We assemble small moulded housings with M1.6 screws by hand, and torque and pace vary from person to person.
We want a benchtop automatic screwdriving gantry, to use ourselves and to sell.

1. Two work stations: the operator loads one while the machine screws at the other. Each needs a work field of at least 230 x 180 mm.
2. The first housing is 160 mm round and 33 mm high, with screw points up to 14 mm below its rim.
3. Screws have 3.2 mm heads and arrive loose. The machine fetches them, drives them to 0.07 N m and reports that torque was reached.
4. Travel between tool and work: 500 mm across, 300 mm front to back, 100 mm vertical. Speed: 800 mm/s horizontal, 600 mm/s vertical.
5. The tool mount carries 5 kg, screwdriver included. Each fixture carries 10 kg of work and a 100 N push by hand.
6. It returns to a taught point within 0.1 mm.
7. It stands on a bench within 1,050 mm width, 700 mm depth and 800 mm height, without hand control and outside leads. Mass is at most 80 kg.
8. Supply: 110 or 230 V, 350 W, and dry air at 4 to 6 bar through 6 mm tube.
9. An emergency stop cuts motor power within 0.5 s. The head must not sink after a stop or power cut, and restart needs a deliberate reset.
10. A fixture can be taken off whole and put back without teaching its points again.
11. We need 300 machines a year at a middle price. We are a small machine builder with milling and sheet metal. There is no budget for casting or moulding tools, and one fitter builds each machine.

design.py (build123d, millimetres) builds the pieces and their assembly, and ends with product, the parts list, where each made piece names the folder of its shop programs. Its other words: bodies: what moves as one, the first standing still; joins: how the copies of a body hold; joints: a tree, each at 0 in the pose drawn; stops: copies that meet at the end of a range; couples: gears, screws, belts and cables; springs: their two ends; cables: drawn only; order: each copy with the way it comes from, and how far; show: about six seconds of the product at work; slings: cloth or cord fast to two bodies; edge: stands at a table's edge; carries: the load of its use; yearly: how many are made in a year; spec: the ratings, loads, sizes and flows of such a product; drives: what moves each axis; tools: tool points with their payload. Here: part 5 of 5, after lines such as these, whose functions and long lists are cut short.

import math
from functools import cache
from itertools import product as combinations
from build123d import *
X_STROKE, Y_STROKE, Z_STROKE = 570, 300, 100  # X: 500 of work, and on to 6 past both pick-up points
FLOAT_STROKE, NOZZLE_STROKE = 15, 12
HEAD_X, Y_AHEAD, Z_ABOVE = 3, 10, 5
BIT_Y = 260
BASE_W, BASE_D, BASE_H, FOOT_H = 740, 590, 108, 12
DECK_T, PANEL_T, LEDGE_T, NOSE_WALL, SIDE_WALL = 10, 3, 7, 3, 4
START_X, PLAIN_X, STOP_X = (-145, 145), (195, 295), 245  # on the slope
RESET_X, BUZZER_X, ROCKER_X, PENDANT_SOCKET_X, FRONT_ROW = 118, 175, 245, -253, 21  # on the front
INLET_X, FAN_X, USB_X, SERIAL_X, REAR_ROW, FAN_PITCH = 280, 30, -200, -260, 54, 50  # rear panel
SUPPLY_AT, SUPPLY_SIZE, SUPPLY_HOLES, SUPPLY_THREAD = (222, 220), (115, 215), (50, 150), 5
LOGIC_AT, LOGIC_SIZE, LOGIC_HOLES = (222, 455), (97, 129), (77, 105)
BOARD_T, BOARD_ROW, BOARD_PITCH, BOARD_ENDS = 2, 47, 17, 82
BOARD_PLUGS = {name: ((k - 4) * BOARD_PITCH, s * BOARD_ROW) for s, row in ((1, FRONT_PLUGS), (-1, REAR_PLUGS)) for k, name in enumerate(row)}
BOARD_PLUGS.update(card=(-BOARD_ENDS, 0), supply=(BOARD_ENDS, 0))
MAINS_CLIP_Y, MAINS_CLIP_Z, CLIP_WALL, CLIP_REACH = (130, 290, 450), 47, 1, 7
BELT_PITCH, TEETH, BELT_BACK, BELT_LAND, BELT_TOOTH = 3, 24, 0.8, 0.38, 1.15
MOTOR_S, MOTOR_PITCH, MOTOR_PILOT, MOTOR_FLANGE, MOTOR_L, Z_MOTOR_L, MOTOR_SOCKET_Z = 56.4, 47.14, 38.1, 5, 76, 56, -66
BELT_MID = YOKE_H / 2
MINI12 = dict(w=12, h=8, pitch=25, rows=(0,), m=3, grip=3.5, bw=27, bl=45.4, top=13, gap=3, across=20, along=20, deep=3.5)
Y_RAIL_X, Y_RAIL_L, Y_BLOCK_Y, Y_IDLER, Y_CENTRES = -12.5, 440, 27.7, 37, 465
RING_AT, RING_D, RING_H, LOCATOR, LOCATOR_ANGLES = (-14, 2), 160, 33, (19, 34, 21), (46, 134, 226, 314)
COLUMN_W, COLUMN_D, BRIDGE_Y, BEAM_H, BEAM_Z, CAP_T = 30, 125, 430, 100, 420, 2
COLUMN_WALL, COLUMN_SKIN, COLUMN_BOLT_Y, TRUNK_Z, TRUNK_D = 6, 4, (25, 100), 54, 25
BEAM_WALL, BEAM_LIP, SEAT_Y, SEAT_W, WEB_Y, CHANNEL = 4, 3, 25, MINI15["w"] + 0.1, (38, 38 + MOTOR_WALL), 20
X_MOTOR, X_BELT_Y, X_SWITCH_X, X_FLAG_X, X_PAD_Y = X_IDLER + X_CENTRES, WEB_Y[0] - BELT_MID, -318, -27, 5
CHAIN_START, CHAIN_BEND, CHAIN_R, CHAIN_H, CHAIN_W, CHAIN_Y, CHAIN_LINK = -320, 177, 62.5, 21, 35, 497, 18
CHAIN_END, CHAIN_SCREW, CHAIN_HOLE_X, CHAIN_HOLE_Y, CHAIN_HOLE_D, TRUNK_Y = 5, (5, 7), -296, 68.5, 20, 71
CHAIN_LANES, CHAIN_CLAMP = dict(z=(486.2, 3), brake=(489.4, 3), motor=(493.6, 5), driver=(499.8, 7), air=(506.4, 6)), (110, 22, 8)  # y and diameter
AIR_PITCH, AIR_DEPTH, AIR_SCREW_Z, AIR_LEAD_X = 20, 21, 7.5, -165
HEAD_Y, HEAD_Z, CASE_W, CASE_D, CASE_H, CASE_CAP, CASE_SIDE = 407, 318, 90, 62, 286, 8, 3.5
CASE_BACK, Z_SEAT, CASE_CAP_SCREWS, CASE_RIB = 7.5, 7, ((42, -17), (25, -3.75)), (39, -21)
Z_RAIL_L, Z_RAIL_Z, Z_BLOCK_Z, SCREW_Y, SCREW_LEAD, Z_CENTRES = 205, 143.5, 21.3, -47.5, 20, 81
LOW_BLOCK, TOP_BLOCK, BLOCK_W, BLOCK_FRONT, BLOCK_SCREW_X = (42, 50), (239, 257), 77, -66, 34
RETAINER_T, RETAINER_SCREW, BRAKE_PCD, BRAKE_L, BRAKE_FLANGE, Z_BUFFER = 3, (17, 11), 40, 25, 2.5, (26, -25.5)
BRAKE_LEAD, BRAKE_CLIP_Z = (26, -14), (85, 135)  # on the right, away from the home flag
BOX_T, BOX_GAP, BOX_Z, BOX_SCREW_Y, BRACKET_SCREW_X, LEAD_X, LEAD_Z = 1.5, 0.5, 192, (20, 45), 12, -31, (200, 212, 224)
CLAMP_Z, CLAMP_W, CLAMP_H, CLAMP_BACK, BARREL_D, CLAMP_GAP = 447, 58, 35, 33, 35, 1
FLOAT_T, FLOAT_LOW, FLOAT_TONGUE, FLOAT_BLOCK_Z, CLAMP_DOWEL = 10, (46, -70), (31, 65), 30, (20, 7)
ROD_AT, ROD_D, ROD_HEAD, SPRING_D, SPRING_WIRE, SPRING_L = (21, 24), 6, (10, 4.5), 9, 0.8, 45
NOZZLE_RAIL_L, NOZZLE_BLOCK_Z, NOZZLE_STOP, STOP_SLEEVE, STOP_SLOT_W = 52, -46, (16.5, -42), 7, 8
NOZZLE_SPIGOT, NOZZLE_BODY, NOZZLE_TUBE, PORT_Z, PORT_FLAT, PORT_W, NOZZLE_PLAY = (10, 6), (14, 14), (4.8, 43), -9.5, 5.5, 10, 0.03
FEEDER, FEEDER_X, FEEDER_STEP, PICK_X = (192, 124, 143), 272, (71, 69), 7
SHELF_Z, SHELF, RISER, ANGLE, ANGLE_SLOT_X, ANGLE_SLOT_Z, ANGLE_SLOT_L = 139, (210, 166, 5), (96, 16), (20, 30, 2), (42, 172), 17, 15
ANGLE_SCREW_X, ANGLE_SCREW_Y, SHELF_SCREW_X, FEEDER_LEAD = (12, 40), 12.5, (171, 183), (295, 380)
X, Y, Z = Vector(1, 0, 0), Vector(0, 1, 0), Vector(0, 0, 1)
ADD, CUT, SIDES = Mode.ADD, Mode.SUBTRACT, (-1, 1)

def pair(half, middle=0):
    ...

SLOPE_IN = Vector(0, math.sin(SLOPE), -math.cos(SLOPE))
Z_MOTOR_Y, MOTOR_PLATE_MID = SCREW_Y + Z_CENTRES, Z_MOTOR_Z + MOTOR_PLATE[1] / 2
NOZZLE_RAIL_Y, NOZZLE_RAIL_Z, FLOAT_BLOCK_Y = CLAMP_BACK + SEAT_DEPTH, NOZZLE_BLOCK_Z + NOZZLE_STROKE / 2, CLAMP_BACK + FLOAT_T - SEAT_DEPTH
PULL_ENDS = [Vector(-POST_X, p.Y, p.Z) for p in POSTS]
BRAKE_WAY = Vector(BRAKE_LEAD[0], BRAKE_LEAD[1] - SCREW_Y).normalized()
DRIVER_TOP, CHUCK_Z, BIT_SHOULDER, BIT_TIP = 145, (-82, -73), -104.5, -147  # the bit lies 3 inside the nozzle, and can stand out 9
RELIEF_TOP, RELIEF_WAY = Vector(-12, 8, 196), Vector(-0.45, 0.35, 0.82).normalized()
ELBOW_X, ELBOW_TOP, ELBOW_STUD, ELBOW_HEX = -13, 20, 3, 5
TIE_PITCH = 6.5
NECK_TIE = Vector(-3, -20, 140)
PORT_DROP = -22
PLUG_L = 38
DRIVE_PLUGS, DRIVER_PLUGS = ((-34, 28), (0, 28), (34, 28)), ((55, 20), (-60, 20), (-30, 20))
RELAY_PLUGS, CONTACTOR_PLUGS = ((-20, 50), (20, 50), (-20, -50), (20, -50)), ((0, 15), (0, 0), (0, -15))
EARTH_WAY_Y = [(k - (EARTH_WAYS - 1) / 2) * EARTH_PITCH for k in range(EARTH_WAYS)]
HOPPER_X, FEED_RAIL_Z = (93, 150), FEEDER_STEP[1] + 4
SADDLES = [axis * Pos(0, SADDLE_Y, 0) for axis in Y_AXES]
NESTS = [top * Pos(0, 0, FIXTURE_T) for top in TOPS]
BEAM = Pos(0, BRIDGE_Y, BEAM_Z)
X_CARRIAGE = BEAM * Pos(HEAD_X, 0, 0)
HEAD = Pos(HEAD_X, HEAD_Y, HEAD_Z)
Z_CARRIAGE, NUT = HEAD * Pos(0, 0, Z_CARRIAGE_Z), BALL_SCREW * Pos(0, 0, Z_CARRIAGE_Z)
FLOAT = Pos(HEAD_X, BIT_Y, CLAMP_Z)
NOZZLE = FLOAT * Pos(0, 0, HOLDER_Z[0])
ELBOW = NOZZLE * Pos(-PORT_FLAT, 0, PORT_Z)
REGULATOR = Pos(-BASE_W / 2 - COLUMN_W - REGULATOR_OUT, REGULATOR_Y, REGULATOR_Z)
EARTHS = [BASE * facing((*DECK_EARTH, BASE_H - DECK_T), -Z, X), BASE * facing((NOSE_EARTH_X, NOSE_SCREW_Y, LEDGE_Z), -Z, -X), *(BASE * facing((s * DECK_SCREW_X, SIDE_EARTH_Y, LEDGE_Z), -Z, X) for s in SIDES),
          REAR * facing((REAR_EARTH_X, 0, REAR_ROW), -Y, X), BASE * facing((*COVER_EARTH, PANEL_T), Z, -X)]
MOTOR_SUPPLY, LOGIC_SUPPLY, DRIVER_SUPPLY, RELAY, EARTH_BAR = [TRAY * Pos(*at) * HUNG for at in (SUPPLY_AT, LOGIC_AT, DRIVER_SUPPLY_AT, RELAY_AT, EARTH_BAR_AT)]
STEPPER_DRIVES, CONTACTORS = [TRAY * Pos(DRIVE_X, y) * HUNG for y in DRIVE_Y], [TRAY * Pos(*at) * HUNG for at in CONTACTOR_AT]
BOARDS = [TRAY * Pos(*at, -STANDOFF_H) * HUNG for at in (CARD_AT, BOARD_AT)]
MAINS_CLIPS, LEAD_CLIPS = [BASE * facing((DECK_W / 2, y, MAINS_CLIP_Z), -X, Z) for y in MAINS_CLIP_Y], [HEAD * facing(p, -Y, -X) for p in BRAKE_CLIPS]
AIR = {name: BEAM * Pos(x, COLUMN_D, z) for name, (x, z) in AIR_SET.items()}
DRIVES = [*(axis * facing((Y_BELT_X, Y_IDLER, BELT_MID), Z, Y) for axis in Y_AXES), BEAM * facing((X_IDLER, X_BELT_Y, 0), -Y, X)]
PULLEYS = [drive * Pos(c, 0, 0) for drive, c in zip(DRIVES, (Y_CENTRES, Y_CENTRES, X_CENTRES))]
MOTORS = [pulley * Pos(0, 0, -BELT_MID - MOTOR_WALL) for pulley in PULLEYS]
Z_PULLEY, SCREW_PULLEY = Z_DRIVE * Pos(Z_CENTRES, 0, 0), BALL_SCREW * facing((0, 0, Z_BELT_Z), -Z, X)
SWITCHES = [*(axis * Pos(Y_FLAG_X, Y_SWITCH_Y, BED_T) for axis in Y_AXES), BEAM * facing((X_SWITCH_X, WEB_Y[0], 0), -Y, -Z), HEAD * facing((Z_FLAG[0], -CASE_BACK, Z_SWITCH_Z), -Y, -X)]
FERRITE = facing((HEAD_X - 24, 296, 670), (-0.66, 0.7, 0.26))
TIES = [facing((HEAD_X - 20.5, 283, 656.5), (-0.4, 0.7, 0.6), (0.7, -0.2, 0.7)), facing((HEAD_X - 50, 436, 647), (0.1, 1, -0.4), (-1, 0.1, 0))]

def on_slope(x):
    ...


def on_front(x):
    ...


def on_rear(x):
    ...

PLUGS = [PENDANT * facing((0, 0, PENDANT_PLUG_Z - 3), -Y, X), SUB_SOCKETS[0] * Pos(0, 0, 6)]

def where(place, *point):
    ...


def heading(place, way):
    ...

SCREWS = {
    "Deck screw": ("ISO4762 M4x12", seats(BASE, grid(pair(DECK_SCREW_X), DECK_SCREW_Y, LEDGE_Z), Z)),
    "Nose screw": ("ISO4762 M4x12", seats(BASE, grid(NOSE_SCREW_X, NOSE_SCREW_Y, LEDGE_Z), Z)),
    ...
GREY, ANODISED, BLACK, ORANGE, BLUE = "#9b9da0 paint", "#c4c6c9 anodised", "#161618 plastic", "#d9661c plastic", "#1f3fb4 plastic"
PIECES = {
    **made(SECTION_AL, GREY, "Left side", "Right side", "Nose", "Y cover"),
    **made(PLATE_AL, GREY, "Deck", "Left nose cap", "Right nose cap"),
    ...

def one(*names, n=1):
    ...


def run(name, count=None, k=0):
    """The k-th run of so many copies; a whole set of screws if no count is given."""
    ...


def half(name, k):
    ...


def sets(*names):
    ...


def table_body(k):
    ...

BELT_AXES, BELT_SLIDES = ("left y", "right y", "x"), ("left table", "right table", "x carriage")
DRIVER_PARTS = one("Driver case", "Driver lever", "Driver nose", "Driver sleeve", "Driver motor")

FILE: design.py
BODIES = {
    "frame": ["Deck-1"], "left table": table_body(0), "right table": table_body(1),
    "x carriage": [*one("X carriage", "Belt jaw", "Z case", "Z cover", "Z rail", "Top block", "Low block", "Retainer", "Tail outer ring", "Brake", "Motor bracket", "Z motor", "Z belt", "Motor box", "Chain bracket"),
                   *one("Belt grip", "Belt plate", "Home flag", n=3), *run("Belt screw", 2, 2), "Home switch-4", "Cable tie-2", *run("X block", 4), *run("Z cap", 2), *run("Thrust outer ring", 2), *run("Z buffer", 4), *run("Grommet", 3), *run("Lead bush", 5)[3:], "Block bush-1",
                   *run("Flag screw", 2, 2), *run("Switch screw", 2, 3), *run("Motor screw", 4, 3), *half("Chain screw", 1), *run("Lead clip", 2), *run("Clip screw")[3:],
                   *sets("X block screw", "Jaw screw", "X grip screw", "Case screw", "Z rail screw", "Low block screw", "Top block screw", "Retainer screw", "Brake screw", "Case cap screw", "Z cover screw",
                         "Box screw", "Chain bracket screw")],
    "z slide": [*one("Z carriage", "Nut bracket", "Ball nut", "Z plate", "Tool key", "Float base", "Spring bridge", "Float rail", "Z flag"), *run("Z block", 2), *run("Flag screw", 2, 3),
                *sets("Z block screw", "Nut screw", "Nut bracket screw", "Z plate screw", "Float base screw", "Float rail screw", "Bridge screw")],
    "float": [*one("Float block", "Float plate", "Clamp block", "Clamp cap", "Nozzle rail", "Nozzle spring", "Stop pin", "Stop sleeve", "Ferrite", "Cable tie", "Neck tie"), *DRIVER_PARTS, "Spring post-2", *run("Spring rod", 2), *run("Float spring", 2),
              *run("Clamp dowel", 2), *sets("Float block screw", "Clamp screw", "Pinch screw", "Nozzle rail screw")],
    "nozzle": [*one("Nozzle block", "Nozzle arm", "Nozzle holder", "Nozzle", "Bit bush", "Bit seal", "Elbow", "Elbow collar", "Spring post"), *run("Holder dowel", 2), *sets("Arm screw", "Holder screw", "Nozzle screw")],
    "spindle": one("Driver spindle", "Bit"),
    **{f"{axis} rotor": one("Axis motor shaft", "Axis pulley", n=k + 1) + run("Hub screw", 2, k) for k, axis in enumerate(BELT_AXES)},
    **{f"{axis} idler": one("Idler wheel", n=k + 1) for k, axis in enumerate(BELT_AXES)},
    "z rotor": [*one("Z motor shaft", "Z motor pulley"), *run("Hub screw", 2, 3)],
    "z screw": [*one("Ball screw", "Lock nut", "Screw pulley", "Brake disc", "Brake key", "Screw seal", "Tail inner ring"), *run("Thrust inner ring", 2), *run("Hub screw", 2, 4)],
}


def joint(name, kind, on, moves, place, axis, span=None, **more):
    return {"name": name, "type": kind, "on": on, "moves": moves, "at": list(place.position), "axis": list(axis), **({"range": list(span)} if span else {}), **more}


PICK_UP, BELT_TURN = FEEDER_X + PICK_X, 360 / (TEETH * BELT_PITCH)
JOINTS = [
    *(joint(BELT_AXES[k], "slide", "frame", BELT_SLIDES[k], SADDLES[k] * Pos(Y_RAIL_X, 0, BELT_MID), Y, (-Y_AHEAD, Y_STROKE - Y_AHEAD)) for k in (0, 1)),
    joint("x", "slide", "frame", "x carriage", X_CARRIAGE * Pos(0, SEAT_Y, 0), X, pair(X_STROKE / 2, -HEAD_X)),
    joint("z", "slide", "x carriage", "z slide", Z_CARRIAGE * Pos(0, -CASE_BACK, 0), Z, (Z_ABOVE - Z_STROKE, Z_ABOVE)),
    joint("float", "slide", "z slide", "float", FLOAT * Pos(0, FLOAT_BLOCK_Y + MINI12["h"], FLOAT_BLOCK_Z), Z, (0, FLOAT_STROKE)),
    joint("nozzle", "slide", "float", "nozzle", FLOAT * Pos(0, CLAMP_BACK, NOZZLE_BLOCK_Z), Z, (0, NOZZLE_STROKE)),
    joint("spindle", "hinge", "float", "spindle", FLOAT, -Z),
    *(joint(f"{axis} rotor", "hinge", "frame", f"{axis} rotor", PULLEYS[k], Y if axis == "x" else Z) for k, axis in enumerate(BELT_AXES)),
    *(joint(f"{axis} idler", "hinge", "frame", f"{axis} idler", DRIVES[k], Y if axis == "x" else Z) for k, axis in enumerate(BELT_AXES)),
    joint("z screw", "hinge", "x carriage", "z screw", SCREW_PULLEY, Z),
    joint("z rotor", "hinge", "x carriage", "z rotor", Z_PULLEY, Z),
]
BELTS = ["Y belt-1", "Y belt-2", "X belt-1"]
COUPLES = [
    *({"follows": f"{axis} rotor", "drive": axis, "ratio": BELT_TURN, "between": one("Axis pulley", "Belt grip", n=k + 1), "belt": BELTS[k]} for k, axis in enumerate(BELT_AXES)),
    *({"follows": f"{axis} idler", "drive": f"{axis} rotor", "between": one("Idler wheel", "Axis pulley", n=k + 1), "belt": BELTS[k]} for k, axis in enumerate(BELT_AXES)),
    {"follows": "z screw", "drive": "z", "ratio": -360 / SCREW_LEAD, "between": one("Ball screw", "Ball nut"), "unit": True},
    {"follows": "z rotor", "drive": "z screw", "between": one("Z motor pulley", "Screw pulley"), "belt": "Z belt-1"},
]
JOINS = [
    *([*one("Idler pin", "Idler yoke", n=n), "press"] for n in (1, 2, 3)),
    *([f"Seat dowel-{n}", f"Table plate-{(n + 1) // 2}", "press"] for n in (1, 2, 3, 4)),
    *([dowel, post, "press"] for k, post in enumerate(one("Left column", "Right column")) for dowel in run("Column dowel", 2, k) + run("Diamond pin", 2, k)),
    *([dowel, "Float plate-1", "press"] for dowel in run("Clamp dowel", 2) + one("Stop pin")), *([dowel, "Nozzle arm-1", "press"] for dowel in run("Holder dowel", 2)),
    *([*one(*names), "press"] for names in (("Stop sleeve", "Stop pin"), ("Bit bush", "Nozzle holder"), ("Tool key", "Z plate"), ("Screw seal", "Ball screw"))), ["Neck tie-1", "Driver case-1", "tie"],
    ["Tail inner ring-1", "Ball screw-1", "press"], ["Mains switch-1", "Nose-1", "snap"],
    *([bush, wall, "press"] for bush, wall in zip(run("Lead bush", 5) + one("Block bush") + run("Wide bush", 3), one("Deck", "Deck", "Beam", "Z case", "Z case", "Low block", "Deck", "Deck", "Beam"))),
    ["Side bush-1", "Left side-1", "press"], ["Column bush-1", "Left column-1", "press"], ["Beam bush-1", "Beam-1", "press"],
    ["Driver case-1", "Clamp cap-1", "clamp"],
    *([*one("Workpiece", "Fixture top", n=n), "rests"] for n in (1, 2)), ["Pendant back-1", "Deck-1", "rests"],
]


# Cables
def runs(body, d, *corners):
    """Straight runs; each corner is rounded to three and a half diameters."""
    p = [Vector(c) for c in corners]
    ways = [(b - a).normalized() for a, b in zip(p, p[1:])]
    points = [(p[0], ways[0])]
    for corner, before, after in zip(p[1:], ways, ways[1:]):
        back = max(3.5 * d * math.tan(math.radians(before.get_angle(after)) / 2), 0.5 * d)
        points += [(corner - before * back, before), (corner + after * back, after)]
    return [[body, list(q), list(way)] for q, way in [*points, (p[-1], ways[-1])]]


def sweep_of(body, *points):
    """A free curve through these points; a pair is a point with its direction."""
    p = [Vector(q[0] if len(tuple(q)) == 2 else q) for q in points]
    ways = [Vector(q[1]) if len(tuple(q)) == 2 else (p[k + 1] - p[k]).normalized() + (p[k] - p[k - 1]).normalized() for k, q in enumerate(points)]
    return [[body, list(q), list(way.normalized())] for q, way in zip(p, ways)]


def cable(d, finish, *stretches):
    return {"d": d, "finish": finish, "through": [point for stretch in stretches for point in stretch]}


def lead(d, *corners, finish="#2a2a2c plastic"):
    return cable(d, finish, runs("frame", d, *corners))


def leaving(terminal, z):
    """From a terminal straight to a lane."""
    return [terminal, Vector(terminal.X, terminal.Y, z)]


def reaching(terminal, z):
    return leaving(terminal, z)[::-1]


def board(plug):
    return where(BOARDS[1], *BOARD_PLUGS[plug], BOARD_T)


def card(x, s):
    return where(BOARDS[0], x, -s * 42, 12)


def drive(k, plug):
    return where(STEPPER_DRIVES[k], *DRIVE_PLUGS[plug], 42)


def supply(x, unit=MOTOR_SUPPLY, size=SUPPLY_SIZE):
    return where(unit, x, 6.5 - size[1] / 2, 18)


def logic(x):
    return supply(x, LOGIC_SUPPLY, LOGIC_SIZE)


def relay(plug, x=0):
    return where(RELAY, *RELAY_PLUGS[plug], 31) + x * X


def contactor(k, plug, x=0):
    return where(CONTACTORS[k], *CONTACTOR_PLUGS[plug], 57) + x * X


def driver_supply(plug):
    return where(DRIVER_SUPPLY, *DRIVER_PLUGS[plug], 50)


def link(d, start, end, z, **more):
    """From one terminal to another, by a lane."""
    return lead(d, *leaving(start, z), *reaching(end, z), **more)

def slope_lead(x, terminal, z):
    tail = where(on_slope(x), 0, 0, -32)
    return lead(4, *leaving(terminal, z), (x, 95, z), tail + SLOPE_IN * 16, tail)


def front_lead(x, depth, terminal, z):
    tail = where(on_front(x), 0, 0, -depth)
    return lead(4, *leaving(terminal, z), (x, 100, z), (x, 62, tail.Z), tail)


def rear_lead(x, depth, terminal, z):
    tail = where(on_rear(x), 0, 0, -depth)
    return lead(4, *leaving(terminal, z), (x, 505, z), (x, 545, tail.Z), tail)


LANE_Y = BRIDGE_Y + TRUNK_Y


def trunk(terminal, lane, dy, dz):
    """From a terminal, through the left side member and up the column into the beam."""
    low, x, high = BRIDGE_Y + COLUMN_D / 2 + dy, dz - BASE_W / 2 - COLUMN_W / 2 - 0.5, LANE_Y + dy
    return [*leaving(terminal, lane), (terminal.X, low, lane), (-205 if terminal.X > -150 else -300, low, FOOT_H + TRUNK_Z + dz), (x, low, FOOT_H + TRUNK_Z + dz), (x, high, BEAM_Z - dz)]


CHAIN_LOW, CHAIN_HIGH, CHAIN_EXIT = BEAM_Z + (BEAM_H + CHAIN_H) / 2, BEAM_Z + (BEAM_H + CHAIN_H) / 2 + 2 * CHAIN_R, HEAD_X + CHAIN_END


def to_chain(d, terminal, lane, dy, dz, y):
    x = CHAIN_HOLE_X - 0.5 + dz
    return runs("frame", d, *trunk(terminal, lane, dy, dz), (x, LANE_Y + dy, BEAM_Z - dz), (x, LANE_Y + dy, CHAIN_LOW), (-230, y, CHAIN_LOW), (-200, y, CHAIN_LOW))


def in_chain(y):
    return sweep_of("frame", ((CHAIN_BEND, y, CHAIN_LOW), X), ((CHAIN_BEND + CHAIN_R, y, CHAIN_LOW + CHAIN_R), Z)) + sweep_of("x carriage", ((CHAIN_BEND, y, CHAIN_HIGH), -X))


def head_lead(name, terminal, lane, dy, dz, z, *inside):
    (y, d), x = CHAIN_LANES[name], HEAD_X + LEAD_X + 8 * (name == "brake")
    last = runs("x carriage", d, (CHAIN_EXIT + sum(CHAIN_CLAMP[1:]), y, CHAIN_HIGH), (x, y, CHAIN_HIGH), (x, y, HEAD_Z + z), *(where(HEAD, *p) for p in inside))
    return cable(d, "#2a2a2c plastic", to_chain(d, terminal, lane, dy, dz, y), in_chain(y), last)


def through(ring, x=0, z=0):
    return where(ring, x, 0, z), -heading(ring, Z)


def air_port(unit, s, length):
    return where(AIR[unit], s * (length / 2 + 8), 12, 0)


def bond(way, z, *corners):
    """An earth wire from its own way in the bar, by a lane."""
    start = where(EARTH_BAR, 4.5, -EARTH_WAY_Y[way], 4.5)
    return lead(3, start, *leaving(start + 13 * X, z), *corners, finish=EARTH_WIRE)


def tag_bond(way, z, tag, *corners):
    end = where(EARTHS[tag], 0, 15, 2.25)
    return bond(way, z, *corners, *reaching(end + 13 * heading(EARTHS[tag], Y), z), end)


INLET, ROCKER, REAR_TAG = where(on_rear(INLET_X), 0, 0, -26), where(on_front(ROCKER_X), 0, 0, -26), where(EARTHS[4], 0, 15, 2.25)
CLIPPED, CLIPPED_LEAD = where(MAINS_CLIPS[0], CLIP_REACH, 0, 3 + CLIP_WALL), (BRAKE_LEAD[0], -CASE_BACK - 1.5 - CLIP_WALL)
DRIVER_LANE, AIR_LANE = CHAIN_LANES["driver"][0], CHAIN_LANES["air"][0]
PALE, EARTH_WIRE, RED_WIRE, MAINS, SIGNAL, BACK = "#e9e9ec plastic", "#8fbf1f plastic", "#b3161c plastic", "#5a3a22 plastic", "#8c8c90 plastic", BRIDGE_Y + COLUMN_D
BRAKE_SOCKET = 27 * BRAKE_WAY + Vector(0, SCREW_Y, LOW_BLOCK[0] - BRAKE_L / 2)
# Rails and what hangs on them; all but the earth wires are sheathed cables with their return core:
#   mains 110/230 V, 6.3 A fuse in the inlet: inlet, rocker (both poles), logic supply; through two contactors in series (both poles): motor supply and driver supply
#   earth: one way of the bar each for inlet, three supplies, deck, nose, both sides, rear panel and bottom cover; the bar lies on the bare tray, paint is masked under the tags; the bridge carries no mains
#   44 V 7.3 A from the motor supply, through the other two contactors in series (both poles): four stepper drives
#   24 V 4.5 A from the logic supply: interface board (3 A fuse), and through it motion card, sensors, lamps, feeders, fan, safety relay and the contactors' coils
#   24 V through a delayed contact of the safety relay: valve, brake and driver start; a stop or a power cut lets the brake close, in 15 ms by its suppressor diode; in a stop the board's output closes it at 0.25 s, ahead of the contactors
#   30 V 2 A from the driver supply: the screwdriver's motor and clutch switch, by the black cable through column, beam and chain
#   5 V 0.5 A from the interface board's switching regulator: its logic side and, through the card, the pendant (0.15 A)
#   Z (4 A), X, right Y and left Y motors (2.8 A): one drive and one four-core cable each, step and direction from the motion card
#   four home switches, vacuum switch, two feeder sensors, torque signal, four buttons, stop state: optocoupler inputs of the board, one lead each
#   Z brake (0.29 A), air valve (0.1 A), driver start, buzzer, two ring lamps: transistor outputs of the board; fan (0.1 A): always on
#     after 0.3 s the safety relay's delayed contacts drop all four contactors, which cuts the stepper drives from their supply and the screwdriver's supply from the mains. Only Reset closes it again, and only if all four mirror contacts have closed
# On the interface board only plugs of one pin-out are alike: JST XA on the safety relay's rail, Molex SPOX for bare contacts, JST PH for the fan, JST XH for the rest
# The bridge's leads are drawn in through the open foot and top of the left column, before its cap goes on; the plugs' housings are clipped on afterwards
CABLES = [
    # mains
    lead(6, INLET + 4 * X, (INLET.X + 4, 535, INLET.Z), (CLIPPED.X, 480, CLIPPED.Z), (CLIPPED.X, 100, CLIPPED.Z), (ROCKER.X + 6, 55, ROCKER.Z), ROCKER + 6 * X, finish=MAINS),
    lead(6, ROCKER - 6 * X, (ROCKER.X - 6, 100, ROCKER.Z), (ROCKER.X - 6, 150, 24), *reaching(contactor(0, 0, -6), 24), finish=MAINS),
    lead(6, *leaving(contactor(0, 0, 6), 24), (278, 420, 24), *reaching(logic(40), 24), finish=MAINS),
    link(6, contactor(0, 2), contactor(1, 2), 24, finish=MAINS), link(6, contactor(1, 0, 6), supply(50), 24, finish=MAINS), link(6, contactor(1, 0, -6), driver_supply(0), 24, finish=MAINS),
    # earth
    tag_bond(0, 66, 1, (150, 380, 66), (150, 130, 66)), bond(1, 62, (215, 410, 62), (290, 395, 62), (290, 335, 62), *reaching(supply(36), 62)), bond(2, 38, *reaching(driver_supply(0) + 8 * X, 38)),
    tag_bond(3, 58, 0), tag_bond(4, 52, 3), tag_bond(5, 46, 2, (110, 474, 46)), bond(6, 66, *reaching(logic(28), 66)), tag_bond(7, 40, 5),
    bond(8, 58, (INLET.X - 6, 525, 58), (INLET.X - 6, 545, INLET.Z), INLET - 6 * X), bond(9, 68, (200, 535, 68), (REAR_TAG.X, 555, 94), REAR_TAG + 13 * Z, REAR_TAG),
    # 44 V
    lead(5, *leaving(supply(-40), 61), (139, 350, 61), (139, 514, 61), (139, 514, 24), *reaching(contactor(2, 2, 6), 24), finish=RED_WIRE),
    link(5, contactor(2, 0, -6), contactor(3, 0, 8), 28, finish=RED_WIRE),  # in and out at plugs 2, so that both contacts lie in the way
    lead(5, *leaving(contactor(3, 2, -6), 24), (-170, 514, 24), *reaching(drive(3, 2), 24), finish=RED_WIRE),
    *(link(5, drive(k, 2) + s * 7 * X, drive(k + 1, 2) + s * 7 * X, 40, finish=RED_WIRE) for k, s in enumerate((-1, 1, -1))),
    # 24 V, and the stop circuit: supply, stop state, button, reset, the contactors' coils and mirror contacts
    lead(4, *leaving(logic(-34), 30), (135, 480, 30), *reaching(board("supply"), 48), finish=RED_WIRE),
    link(4, relay(3, 5), board("relay"), 52), link(4, relay(1, 5), board("stop"), 50),
    slope_lead(STOP_X, relay(0, 5), 44), front_lead(RESET_X, 32, relay(1, -5), 38),
    lead(4, *leaving(relay(3, -5), 28), (106, 358, 31), *reaching(contactor(2, 1), 31)), link(4, contactor(2, 1, -6), contactor(3, 1), 31),
    lead(4, *leaving(contactor(2, 1, 6), 31), (116, 470, 31), (116, 372, 31), *reaching(contactor(1, 1, -6), 31)), link(4, contactor(1, 1, 6), contactor(0, 1), 31),
    # control
    link(6, board("card"), card(-60, -1), 58, finish=SIGNAL),
    *(link(4, card(-60 + 12 * k, 1), drive(k, 0), 46, finish=SIGNAL) for k in range(4)),
    rear_lead(USB_X, 22, card(28, 1), 37), rear_lead(SERIAL_X, 10, card(42, 1), 31), front_lead(PENDANT_SOCKET_X, 10, card(-45, -1), 53),
    *(slope_lead(x, board(plug), z) for x, plug, z in zip(START_X + PLAIN_X, ("left start", "right start", "pause", "home"), (59, 59, 63, 55))),
    front_lead(BUZZER_X, 30, board("buzzer"), 50),
    lead(4, *leaving(board("fan"), 35), (FAN_X + 28, 500, 35), (FAN_X + 28, 540, 88), (FAN_X + 28, BASE_D - PANEL_T - 25, 88)),
    link(4, board("driver"), driver_supply(2), 38),
    *(lead(4, *leaving(board(plug), 36), (s * FEEDER_LEAD[0], 300, 36), (s * FEEDER_LEAD[0], FEEDER_LEAD[1], 36), (s * FEEDER_LEAD[0], FEEDER_LEAD[1], SHELF_Z + 42), (s * FEEDER_LEAD[0], BIT_Y + FEEDER[1] / 2, SHELF_Z + 42))
      for s, plug in zip(SIDES, ("left feeder", "right feeder"))),
    # Y axes
    *(lead(5, *leaving(drive(3 - k, 1) + 7 * X, 41), (socket.X - 40, 480, 41), (socket.X, 500, socket.Z), socket) for k, socket in enumerate(where(m, -MOTOR_S / 2, 0, MOTOR_SOCKET_Z) for m in MOTORS[:2])),
    *(link(3, board(plug), switch.position, 41) for plug, switch in zip(BELT_AXES[:2], SWITCHES)),
    # beam
    lead(5, *trunk(drive(1, 1), 29, 6.3, -4), (-250, LANE_Y + 6.3, BEAM_Z + 4), where(MOTORS[2], -130, 0, MOTOR_SOCKET_Z), where(MOTORS[2], -MOTOR_S / 2, 0, MOTOR_SOCKET_Z)),
    lead(3, *trunk(board("x"), 25, 6.4, 3), *(where(BEAM, X_SWITCH_X, y, z) for y, z in ((TRUNK_Y + 6.4, -3), (WEB_Y[1] + 10, 0), (WEB_Y[0], 0)))),
    lead(4, *trunk(board("valve"), 25, 0, 4.5), (AIR_LEAD_X + 1.5, LANE_Y, BEAM_Z), (AIR_LEAD_X + 1.5, BACK + 35, BEAM_Z), where(AIR["valve"], -24, 35, 0), where(AIR["valve"], -7.5, 35, 0)),
    lead(3, *trunk(board("vacuum"), 25, 3.2, 3), (AIR_LEAD_X - 2, LANE_Y + 3.2, BEAM_Z), (AIR_LEAD_X - 2, BACK + 45, BEAM_Z), where(AIR["switch"], 0, 45, 0), where(AIR["switch"], 0, AIR_DEPTH, 0)),
    # head
    head_lead("motor", drive(0, 1) - 7 * X, 41, -6.3, -4, LEAD_Z[1], (LEAD_X, Z_MOTOR_Y + 6, LEAD_Z[1])),
    head_lead("z", board("z"), 25, -6.4, 3, LEAD_Z[2], (LEAD_X, -CASE_BACK, LEAD_Z[2])),
    head_lead("brake", board("brake"), 25, -3.2, 3, LEAD_Z[0], (-LEAD_X, CHAIN_LANES["brake"][0] - HEAD_Y, LEAD_Z[0]), (-LEAD_X, -18, LEAD_Z[0]), (*CLIPPED_LEAD, BRAKE_CLIP_Z[1] + 12), (*CLIPPED_LEAD, BRAKE_CLIP_Z[0] - 10),
              (*BRAKE_LEAD, LOW_BLOCK[1] + 8), (*BRAKE_LEAD, BRAKE_SOCKET.Z), BRAKE_SOCKET),
    cable(7, "black rubber", to_chain(7, driver_supply(1), 21, 0, -4, DRIVER_LANE), in_chain(DRIVER_LANE),
          sweep_of("x carriage", ((CHAIN_EXIT, DRIVER_LANE, CHAIN_HIGH), -X), (-30, 483, 622), through(TIES[1])),
          sweep_of("float", ((-55, 355, 673), (0.15, -1, 0.25)), through(FERRITE, z=27), through(FERRITE), through(TIES[0], TIE_PITCH), (where(FLOAT, *RELIEF_TOP), -RELIEF_WAY))),
    # air: regulator, valve, ejector, vacuum switch, filter, nozzle
    cable(6, PALE, sweep_of("frame", (where(REGULATOR, 0, 35, PORT_DROP), Y), (-415, 545, 428), (-368, 580, 452), (-337, 586, 491), (-310, 584, 500), (-265, 576, 478), (air_port("valve", -1, 56) - 25 * X, X), (air_port("valve", -1, 56), X))),
    lead(6, air_port("valve", 1, 56), air_port("valve", 1, 56) + 24 * X, air_port("ejector", 1, 36) + 34 * X, air_port("ejector", 1, 36), finish=PALE),
    lead(6, air_port("ejector", -1, 36), air_port("switch", 1, 30), finish=PALE),
    lead(6, air_port("switch", -1, 30), air_port("switch", -1, 30) - 18 * X, air_port("filter", 1, 44) + 18 * X, air_port("filter", 1, 44), finish=PALE),
    cable(6, PALE, sweep_of("frame", (air_port("filter", -1, 44), -X), ((-362, 565, 470), (0, -0.15, 1)), ((-340, 544, 508), (0.65, -0.7, 0.25)), ((-316, 512, 501), (0.7, -0.45, -0.55)), ((-278, AIR_LANE, CHAIN_LOW), X)), in_chain(AIR_LANE),
          sweep_of("x carriage", ((CHAIN_EXIT, AIR_LANE, CHAIN_HIGH), -X), (-36, 488, 620), through(TIES[1], TIE_PITCH)),
          sweep_of("float", ((-48, 365, 664), (0.3, -1, 0.12)), (-41, 325, 664), ((-29, 296, 660), (0.6, -0.8, -0.05)), through(TIES[0]), ((-17, 259, 642), (0.1, -0.85, -0.5)), (where(FLOAT, *NECK_TIE), (0, -0.25, -1))),
          sweep_of("nozzle", ((-6, 232, 492), (-0.12, 0, -1)), (-14, 232, 450), (-18, 245, 407), (where(ELBOW, ELBOW_X, 0, ELBOW_TOP), -Z))),
    # pendant: its slack is tucked under the base
    cable(7, ORANGE, sweep_of("frame", (where(PLUGS[0], 0, 0, PLUG_L), heading(PLUGS[0], Z)), (-285, -103, 103), (-254, -92, 44), (-207, -80, -5), (-151, -70, -34), (-81, -60, -58), (-26, -52, -57), (19, -45, -48), (106, -36, -33),
                              (172, -22, -8), ((205, 15, 5), (0.4, 1, 0.05)), ((140, 85, 5), -X), ((68, 12, 5), (-0.1, -1, -0.1)), (62, -16, -12), (40, -30, -34), (0, -38, -44), (-77, -48, -38), (-148, -60, -20), (-215, -76, 8), (-248, -66, 30),
                              (where(PLUGS[1], 0, 0, PLUG_L), Y))),
]


# Order of assembly
def put(copies, way=None, travel=None, **more):
    return {"put": copies if isinstance(copies, list) else [copies], **({"from": list(way), "travel": travel} if way is not None else {}), **more}


def built(name, way, travel, *steps):
    """Built on the bench, then put in as one."""
    return [{"group": name, "steps": list(steps)}, put("@" + name, way, travel)]


def driven(name, count=None, k=0):
    """Steps for a run of screws, one for each direction."""
    standard, places = SCREWS[name]
    steps = {}
    for copy in run(name, count, k):
        way = heading(places[int(copy.split("-")[-1]) - 1], Z)
        steps.setdefault(tuple(round(v, 3) + 0 for v in way), []).append(copy)
    return [put(copies, way, int(standard.split("x")[1]) + 12) for way, copies in steps.items()]


def halves(name, k):
    return driven(name, len(SCREWS[name][1]) // 2, k)


def motor_group(k, way):
    n = k + 1
    return [*built(f"motor {n}", way, 130, put(one("Axis motor", "Axis motor shaft", n=n)), put(f"Axis pulley-{n}", -way, 35), *driven("Hub screw", 2, k)), *driven("Motor screw", 4, k)]


def idler_steps(k):
    n, along, across = k + 1, heading(DRIVES[k], X), heading(DRIVES[k], Z)
    return [put(f"Idler yoke-{n}"), put(one("Idler wheel", "Idler inner rings", n=n), along, 35), put(f"Idler pin-{n}", across, 35)]


def earth_steps(k):
    """A tag and its washer, under a screw or on a bolt."""
    n, way = k + 1, heading(EARTHS[k], Z)
    parts = [put(f"Earth tag-{n}", way, 15), put(f"Lock washer-{n}", way, 15)]
    return [*parts, *driven("Earth screw", 1, k)] if k < 4 else [*driven("Earth bolt", 1, k - 4), *parts, put(f"Insert nut-{n}", way, 15)]


def column_steps(k):
    """Each column goes on from its side, on dowels, and is bolted. A diamond pin is pressed in with its points in line with its round dowel."""
    n, way = k + 1, SIDES[k] * X
    return [*built(f"post {n}", way, 40, put(one("Left column", "Right column")[k]), put(run("Column dowel", 2, k) + run("Diamond pin", 2, k), -way, 15), put(f"X buffer-{n}", -way, 25), *driven("Buffer screw", 2, 4 + k),
                   *[put("Column bush-1", X, 15)] * (k == 0)), *halves("Column bolt", k)]


def y_axis_steps(k):
    n = k + 1
    return [
        put(f"Y bed-{n}", Z, 30), *halves("Bed screw", k), put(f"Y rail-{n}", Z, 30), *halves("Y rail screw", k), put(f"Y block-{2 * n}", -Y, 190), put(f"Y block-{2 * n - 1}", -Y, 130),
        *(step for m, way in ((2 * n - 1, Y), (2 * n, -Y)) for step in built(f"y stop {m}", Z, 30, put(f"Y stop-{m}"), put(f"Y buffer-{m}", way, 15), *driven("Buffer screw", 2, m - 1))), *halves("Y stop screw", k),
        put(f"Home switch-{n}", Z, 30), *driven("Switch screw", 2, k), *motor_group(k, -Z), *built(f"idler {n}", Z, 70, *idler_steps(k)),
        put(run("Y end block", 2, k), Z, 30), *halves("End block screw", k), put(BELTS[k], in_place="threaded"),
        *built(f"saddle {n}", Z, 50, put(f"Y saddle-{n}"), put(f"Home flag-{n}", -Y, 20), *driven("Flag screw", 2, k), put(f"Belt grip-{n}", -Z, 25), *halves("Y grip screw", k),
               put(f"Belt plate-{n}", -Z, 25), put(run("Belt screw", 2, k), X, 30)), *halves("Saddle screw", k), *driven("Jack screw", 1, k),
        put(f"Y end plate-{2 * n - 1}", -Y, 20), put(f"Y end plate-{2 * n}", Y, 20), *halves("End plate screw", k), put(f"Y cover-{n}", Z, 40), *halves("Y cover screw", k),
    ]


def fixture_steps(k):
    n = k + 1
    return [
        *built(f"table {n}", Z, 30, put(f"Table plate-{n}"), put(run("Seat dowel", 2, k), Z, 25)), *halves("Table screw", k),
        *built(f"fixture {n}", Z, 40, put(f"Fixture floor-{n}"), put(run("Long wall", 2, k), Z, 45), put(run("Short wall", 2, k), Z, 45), *halves("Floor screw", k),
               *built(f"fixture top {n}", Z, 40, put(f"Fixture top-{n}"), put(run("Locator", 4, k), Z, 30), *halves("Locator screw", k)), *halves("Top screw", k)),
        *halves("Seat screw", k), put(f"Workpiece-{n}", Z, 35),
    ]


def sub_socket_steps(n, way):
    return [put(f"Sub socket-{n}", way, 20), put(run("Jack post", 2, n - 1), way, 20)]


def feeder(n):
    return one("Feeder case", "Feeder sides", "Feeder studs", "Feeder lid", "Feeder panel", "Feeder digits", "Feeder switch", "Feeder rail", "Feeder sensor", "Feeder works", n=n)


ORDER = [
    put("Deck-1"), put(run("Lead bush", 2), -Z, 15), put(run("Wide bush", 2), Z, 15), put(one("Left side", "Right side"), -Z, 120), *driven("Deck screw"),
    *built("nose", -Y, 80, put("Nose-1"), *(put(one("Start button", "Start ring", n=n), -SLOPE_IN, 45) for n in (1, 2)), put(run("Button", 2), -SLOPE_IN, 45), put(one("Stop body", "Stop head"), -SLOPE_IN, 45),
           put([*run("Button nut", 4), "Panel nut-1"], SLOPE_IN, 35), put("Button-3", -Y, 45), put(one("Buzzer", "Buzzer lens"), -Y, 45), put(["Button nut-5", "Panel nut-2"], Y, 40),
           put(one("Mains switch", "Mains rocker"), -Y, 40), *sub_socket_steps(1, -Y), put("Left nose cap-1", -X, 20), put("Right nose cap-1", X, 20), *driven("Nose cap screw")), *driven("Nose screw"),
    *(step for k in range(4) for step in earth_steps(k)), put(run("Mains clip", 3), -X, 20), *driven("Clip screw", 3),
    put(run("Slot nut", 2) + run("Slot nut", 2, 2), Y, 160), put(run("Slot nut", 2, 1) + run("Slot nut", 2, 3), Y, 90), put(run("Foot", 4), -Z, 25),
    *y_axis_steps(0), *y_axis_steps(1),
    *column_steps(0), put("Side bush-1", X, 45),
    *built("beam", X, 40, put("Beam-1"), put("Lead bush-3", Y, 15), put("Wide bush-3", Y, 15), put("Beam bush-1", Z, 15), put(run("X rail", 2), -Y, 50), *driven("X rail screw"), put(run("X block", 2, 1), -X, 460), put(run("X block", 2), -X, 370),
           put("Home switch-3", -Y, 50), *driven("Switch screw", 2, 2), *motor_group(2, Y), put("Hatch-1", Y, 20), *driven("Hatch screw"),
           *built("x belt", -Y, 70, *idler_steps(2), put("X belt-1", in_place="threaded"), put("Belt grip-3", -Y, 30), put("Belt plate-3", Z, 20), put("Belt jaw-1", -Y, 30), *driven("X grip screw"), put(run("Belt screw", 2, 2), Z, 15)),
           *built("x plate", -Y, 50, put("X carriage-1"), put("Home flag-3", Y, 20), *driven("Flag screw", 2, 2)), *driven("X block screw"), *driven("Jaw screw")),
    *halves("Beam bolt", 0), *column_steps(1), *halves("Beam bolt", 1), *driven("Jack screw", 1, 2), put(run("Column cap", 2), Z, 20), *driven("Column cap screw"), put("Face cover-1", -Y, 40), *driven("Face screw"),
    put("Z case-1", -Y, 30), *driven("Case screw"), put(["Lead bush-4", "Lead bush-5"], Y, 15), put("Z rail-1", -Y, 70), *driven("Z rail screw"), put("Z block-1", Z, 150), put("Z block-2", Z, 110), put("Home switch-4", -Y, 70), *driven("Switch screw", 2, 3),
    put(run("Lead clip", 2), -Y, 70), put(run("Clip screw")[3:], -Y, 70), *built("z plate", -Y, 80, put("Z carriage-1"), put("Z flag-1", Y, 20), *driven("Flag screw", 2, 3)), *driven("Z block screw"),
    *built("ball screw", -Y, 90, put(one("Ball screw", "Ball nut")), put("Nut bracket-1", Z, 120), *driven("Nut screw"),
           *built("top bearing", Z, 60, put("Top block-1"), *(put(one("Thrust outer ring", "Thrust inner ring", n=n), Z, 25) for n in (1, 2)), put("Retainer-1", Z, 20), *driven("Retainer screw"), put(run("Z buffer", 2, 1), -Z, 15)),
           put("Lock nut-1", Z, 35), put("Screw pulley-1", Z, 30), *driven("Hub screw", 2, 4), put("Screw seal-1", -Z, 35), put("Brake key-1", X, 10), put(one("Tail outer ring", "Tail inner ring"), -Z, 35),
           *built("low bearing", -Z, 40, put("Low block-1"), put([*run("Z buffer", 2), "Block bush-1"], Z, 15)), put(one("Brake", "Brake disc"), -Z, 30), *driven("Brake screw")),
    *driven("Nut bracket screw"), *driven("Low block screw"),  # the ball nut's screws stay snug until both bearing blocks are fixed, and are tightened with the slide at the top
    *built("z motor", Y, 80, put(one("Z motor", "Z motor shaft")), put("Z motor pulley-1", Z, 25), *driven("Hub screw", 2, 3), put("Motor bracket-1", Z, 45), *driven("Motor screw", 4, 3)), *driven("Top block screw"),
    put("Z belt-1", in_place="wound"),  # endless: it is slipped over both pulleys as the motor's bracket goes on
    put("Z cap-1", -Z, 30), put("Z cap-2", Z, 30), *driven("Case cap screw"), put("Z cover-1", -Y, 30), *driven("Z cover screw"),
    *built("motor box", Y, 80, put("Motor box-1"), put(run("Grommet", 3), Y, 15)), *driven("Box screw"), put("Chain bracket-1", Y, 30), *driven("Chain bracket screw"),
    *built("tool plate", -Y, 20, put("Z plate-1"), put("Tool key-1", -Y, 15)), *driven("Z plate screw"), put("Float base-1", -Y, 20), *driven("Float base screw"), put("Float rail-1", -Y, 20), *driven("Float rail screw"), put("Float block-1", -Z, 70),
    *built("float plate", -Y, 30, put("Float plate-1"), put(run("Clamp dowel", 2) + one("Stop pin"), -Y, 25), put("Stop sleeve-1", -Y, 20),
           put("Nozzle rail-1", -Y, 20), *driven("Nozzle rail screw"), put("Nozzle block-1", -Z, 50), put("Spring post-2", -X, 15)), *driven("Float block screw"),
    put("Clamp block-1", -Y, 40), *driven("Clamp screw"), put(run("Float spring", 2), Z, 60), put("Spring bridge-1", Z, 30), *driven("Bridge screw"), put(run("Spring rod", 2), Z, 75),
    *built("nozzle arm", -Y, 50, put("Nozzle arm-1"), put(run("Holder dowel", 2), -Y, 15), *built("holder", -Y, 20, put("Nozzle holder-1"), put("Bit bush-1", Z, 10)), *driven("Holder screw"), put("Spring post-1", -X, 15)),
    *driven("Arm screw"), put("Nozzle spring-1", -X, 20),
    put(DRIVER_PARTS + BODIES["spindle"], Z, 250), put("Clamp cap-1", -Y, 30), *driven("Pinch screw"), put("Ferrite-1", Z, 20), put(run("Cable tie", 2) + one("Neck tie"), in_place="tied"),
    *built("nozzle", -Z, 55, put("Nozzle-1"), put("Bit seal-1", Z, 10), put(one("Elbow", "Elbow collar"), -X, 15)), *driven("Nozzle screw"),
    put("Drag chain-1", Z, 30), *driven("Chain screw"), put(one("Air valve", "Ejector", "Vacuum switch", "Suction filter"), Y, 30), *driven("Air set screw"),
    put("Regulator bracket-1", -X, 20), *driven("Regulator screw"), put([*one("Regulator", "Regulator bowl", "Regulator filter"), *run("Regulator fitting", 2), *run("Regulator collar", 2)], -Z, 50), put("Regulator ring-1", Z, 45),
    put(run("High riser", 2) + run("Low riser", 2), Z, 30), put("Feeder shelf-1", Z, 30), put(run("Left-hand angle", 2) + run("Right-hand angle", 2), Z, 40), *driven("Riser screw"), *driven("Shelf screw"), put(run("Insert nut", 4), -Z, 15),
    put(feeder(1), Z, 40), put(feeder(2), Z, 40), *driven("Feeder screw"),
    *built("rear panel", Y, 50, put("Rear panel-1"), put("Fan-1", -Y, 30), *driven("Fan screw"), put(one("Mains inlet", "USB socket"), Y, 40), *driven("Socket screw"), *sub_socket_steps(2, Y), *earth_steps(4)), *driven("Rear screw"),
    *built("electrics", -Z, 110, put("Tray-1"), put([*one("Motor supply", "Logic supply", "Driver supply", "Stop relay", "Earth bar"), *run("Contactor", 4), *run("Stepper drive", 4)], -Z, 30),
           *driven("Supply screw"), *driven("Logic screw"), *driven("Unit screw"), *driven("Earth bar screw"), put(run("Standoff", 8), -Z, 20), put(one("Motion card", "Interface board"), -Z, 20), *driven("Board screw")),
    *driven("Tray screw"), *built("bottom", -Z, 30, put("Bottom cover-1"), *earth_steps(5)), *driven("Cover screw"),
    *fixture_steps(0), *fixture_steps(1),
    put(one("Pendant back", "Pendant front", "Pendant screen", "Pendant keys"), Z, 40), put("Pendant plug-1", heading(PLUGS[0], Z), 20), put("Pendant plug-2", -Y, 20),
]


NOZZLE_TIP, SHOW_BOSS = where(NOZZLE, 0, 0, -NOZZLE_TUBE[1]), (RING_AT[0] - 16, RING_AT[1] + 28, 26.5)
SHOW_PITCH, SHOW_DRIVE, SHOW_LOAD = 0.35, 3, 9  # an M1.6 screw, how far it goes in, and how far the float is lifted to load the bit


def screwing(k):
    """The nozzle stands on the boss; the bit comes out to the screw, the float loads it, and it follows the screw down."""
    boss, pick = where(NESTS[k], *SHOW_BOSS), SHELF_Z + FEED_RAIL_Z + 0.5 - NOZZLE_TIP.Z
    touch, inside, turns = boss.Z + 0.1 - NOZZLE_TIP.Z, where(FLOAT, 0, 0, BIT_TIP).Z - NOZZLE_TIP.Z, round(SHOW_DRIVE / SHOW_PITCH)
    moves = [({"x": SIDES[k] * PICK_UP - HEAD_X, BELT_AXES[k]: BIT_Y - boss.Y, BELT_AXES[1 - k]: (Y_STROKE - Y_AHEAD, 0)[k]}, 0.75), ({"z": pick}, 0.3), ({"z": 0}, 0.3), ({"x": boss.X - HEAD_X}, 0.35), ({"z": touch}, 0.2),
             ({"z": touch - inside, "nozzle": inside}, 0.1), ({"z": touch - inside - SHOW_LOAD, "float": SHOW_LOAD}, 0.15),
             ({"nozzle": inside + SHOW_DRIVE, "float": SHOW_LOAD - SHOW_DRIVE, "spindle": 360 * turns * (k + 1)}, 0.65), ({"z": 0, "nozzle": 0, "float": 0}, 0.3)]
    return [{"move": move, "seconds": seconds} for move, seconds in moves]


SPRING_SEATS = [where(FLOAT, x, ROD_AT[1], CLAMP_H) for x in pair(ROD_AT[0])]
product = {
    "name": "Benchtop twin-table screwdriving robot",
    "yearly": 300,
    "pieces": PIECES, "bodies": BODIES, "joins": JOINS, "joints": JOINTS, "couples": COUPLES,
    "stops": [{"joint": "float", "at": 0, "between": one("Spring rod", "Spring bridge")}, {"joint": "float", "at": FLOAT_STROKE, "between": one("Float plate", "Spring bridge")},
              *({"joint": "nozzle", "at": end, "between": one("Nozzle arm", "Stop sleeve")} for end in (0, NOZZLE_STROKE))],
    "springs": [*({"copy": f"Float spring-{k + 1}", "from": ["float", list(p)], "to": ["z slide", list(p + SPRING_L * Z)]} for k, p in enumerate(SPRING_SEATS)),
                {"copy": "Nozzle spring-1", "from": ["float", list(where(FLOAT, *PULL_ENDS[1]))], "to": ["nozzle", list(where(FLOAT, *PULL_ENDS[0]))]}],
    "slings": [["Drag chain-1", "frame", "x carriage"]],
    # X and Y: 0.8 N m at the 667 rpm of top speed, on a radius of 11.5; rated with a fifth in hand against lost steps.
    # Z: 0.55 N m at the 1800 rpm of top speed and 0.75 at half of it, through a lead of 20; with the same fifth in hand it gives 124 N, and the rated load at full acceleration asks 113.
    "drives": [*({"joint": axis, "by": one("Axis motor", "Axis motor shaft", n=k + 1), "rated": 55, "peak": 70, "speed": 800} for k, axis in enumerate(BELT_AXES)),
               {"joint": "z", "by": one("Z motor", "Z motor shaft"), "rated": 124, "peak": 210, "speed": 600, "brake": True},
               {"joint": "spindle", "by": one("Driver motor", "Driver spindle"), "rated": 0.25, "peak": 0.25, "speed": 6000}],
    "tools": [{"on": "Z plate-1", "at": list(NOZZLE_TIP), "payload_kg": 5}, *({"on": f"Table plate-{k + 1}", "at": list(NESTS[k].position), "payload_kg": 10} for k in (0, 1))],
    "cables": CABLES, "order": ORDER,
    "show": [*screwing(0), *screwing(1), {"move": {"x": 0, "right y": 0}, "seconds": 0.5}],
    "carries": [{"on": ["Fixture top-1"], "newtons": 100}, {"on": ["Fixture top-2"], "newtons": 100}],
    "edge": [0, -1, -30],  # it stands at the bench's edge: the pendant's cable hangs over it
    "spec": {"grams": 70000, "volts": 230, "watts": 350,
             "flows": [{"of": "air", "bar": 0.8, "in": list(NOZZLE_TIP + 0.5 * Z), "out": list(where(ELBOW, ELBOW_X, 0, ELBOW_TOP - 4))}]},  # the suction that holds a screw
}
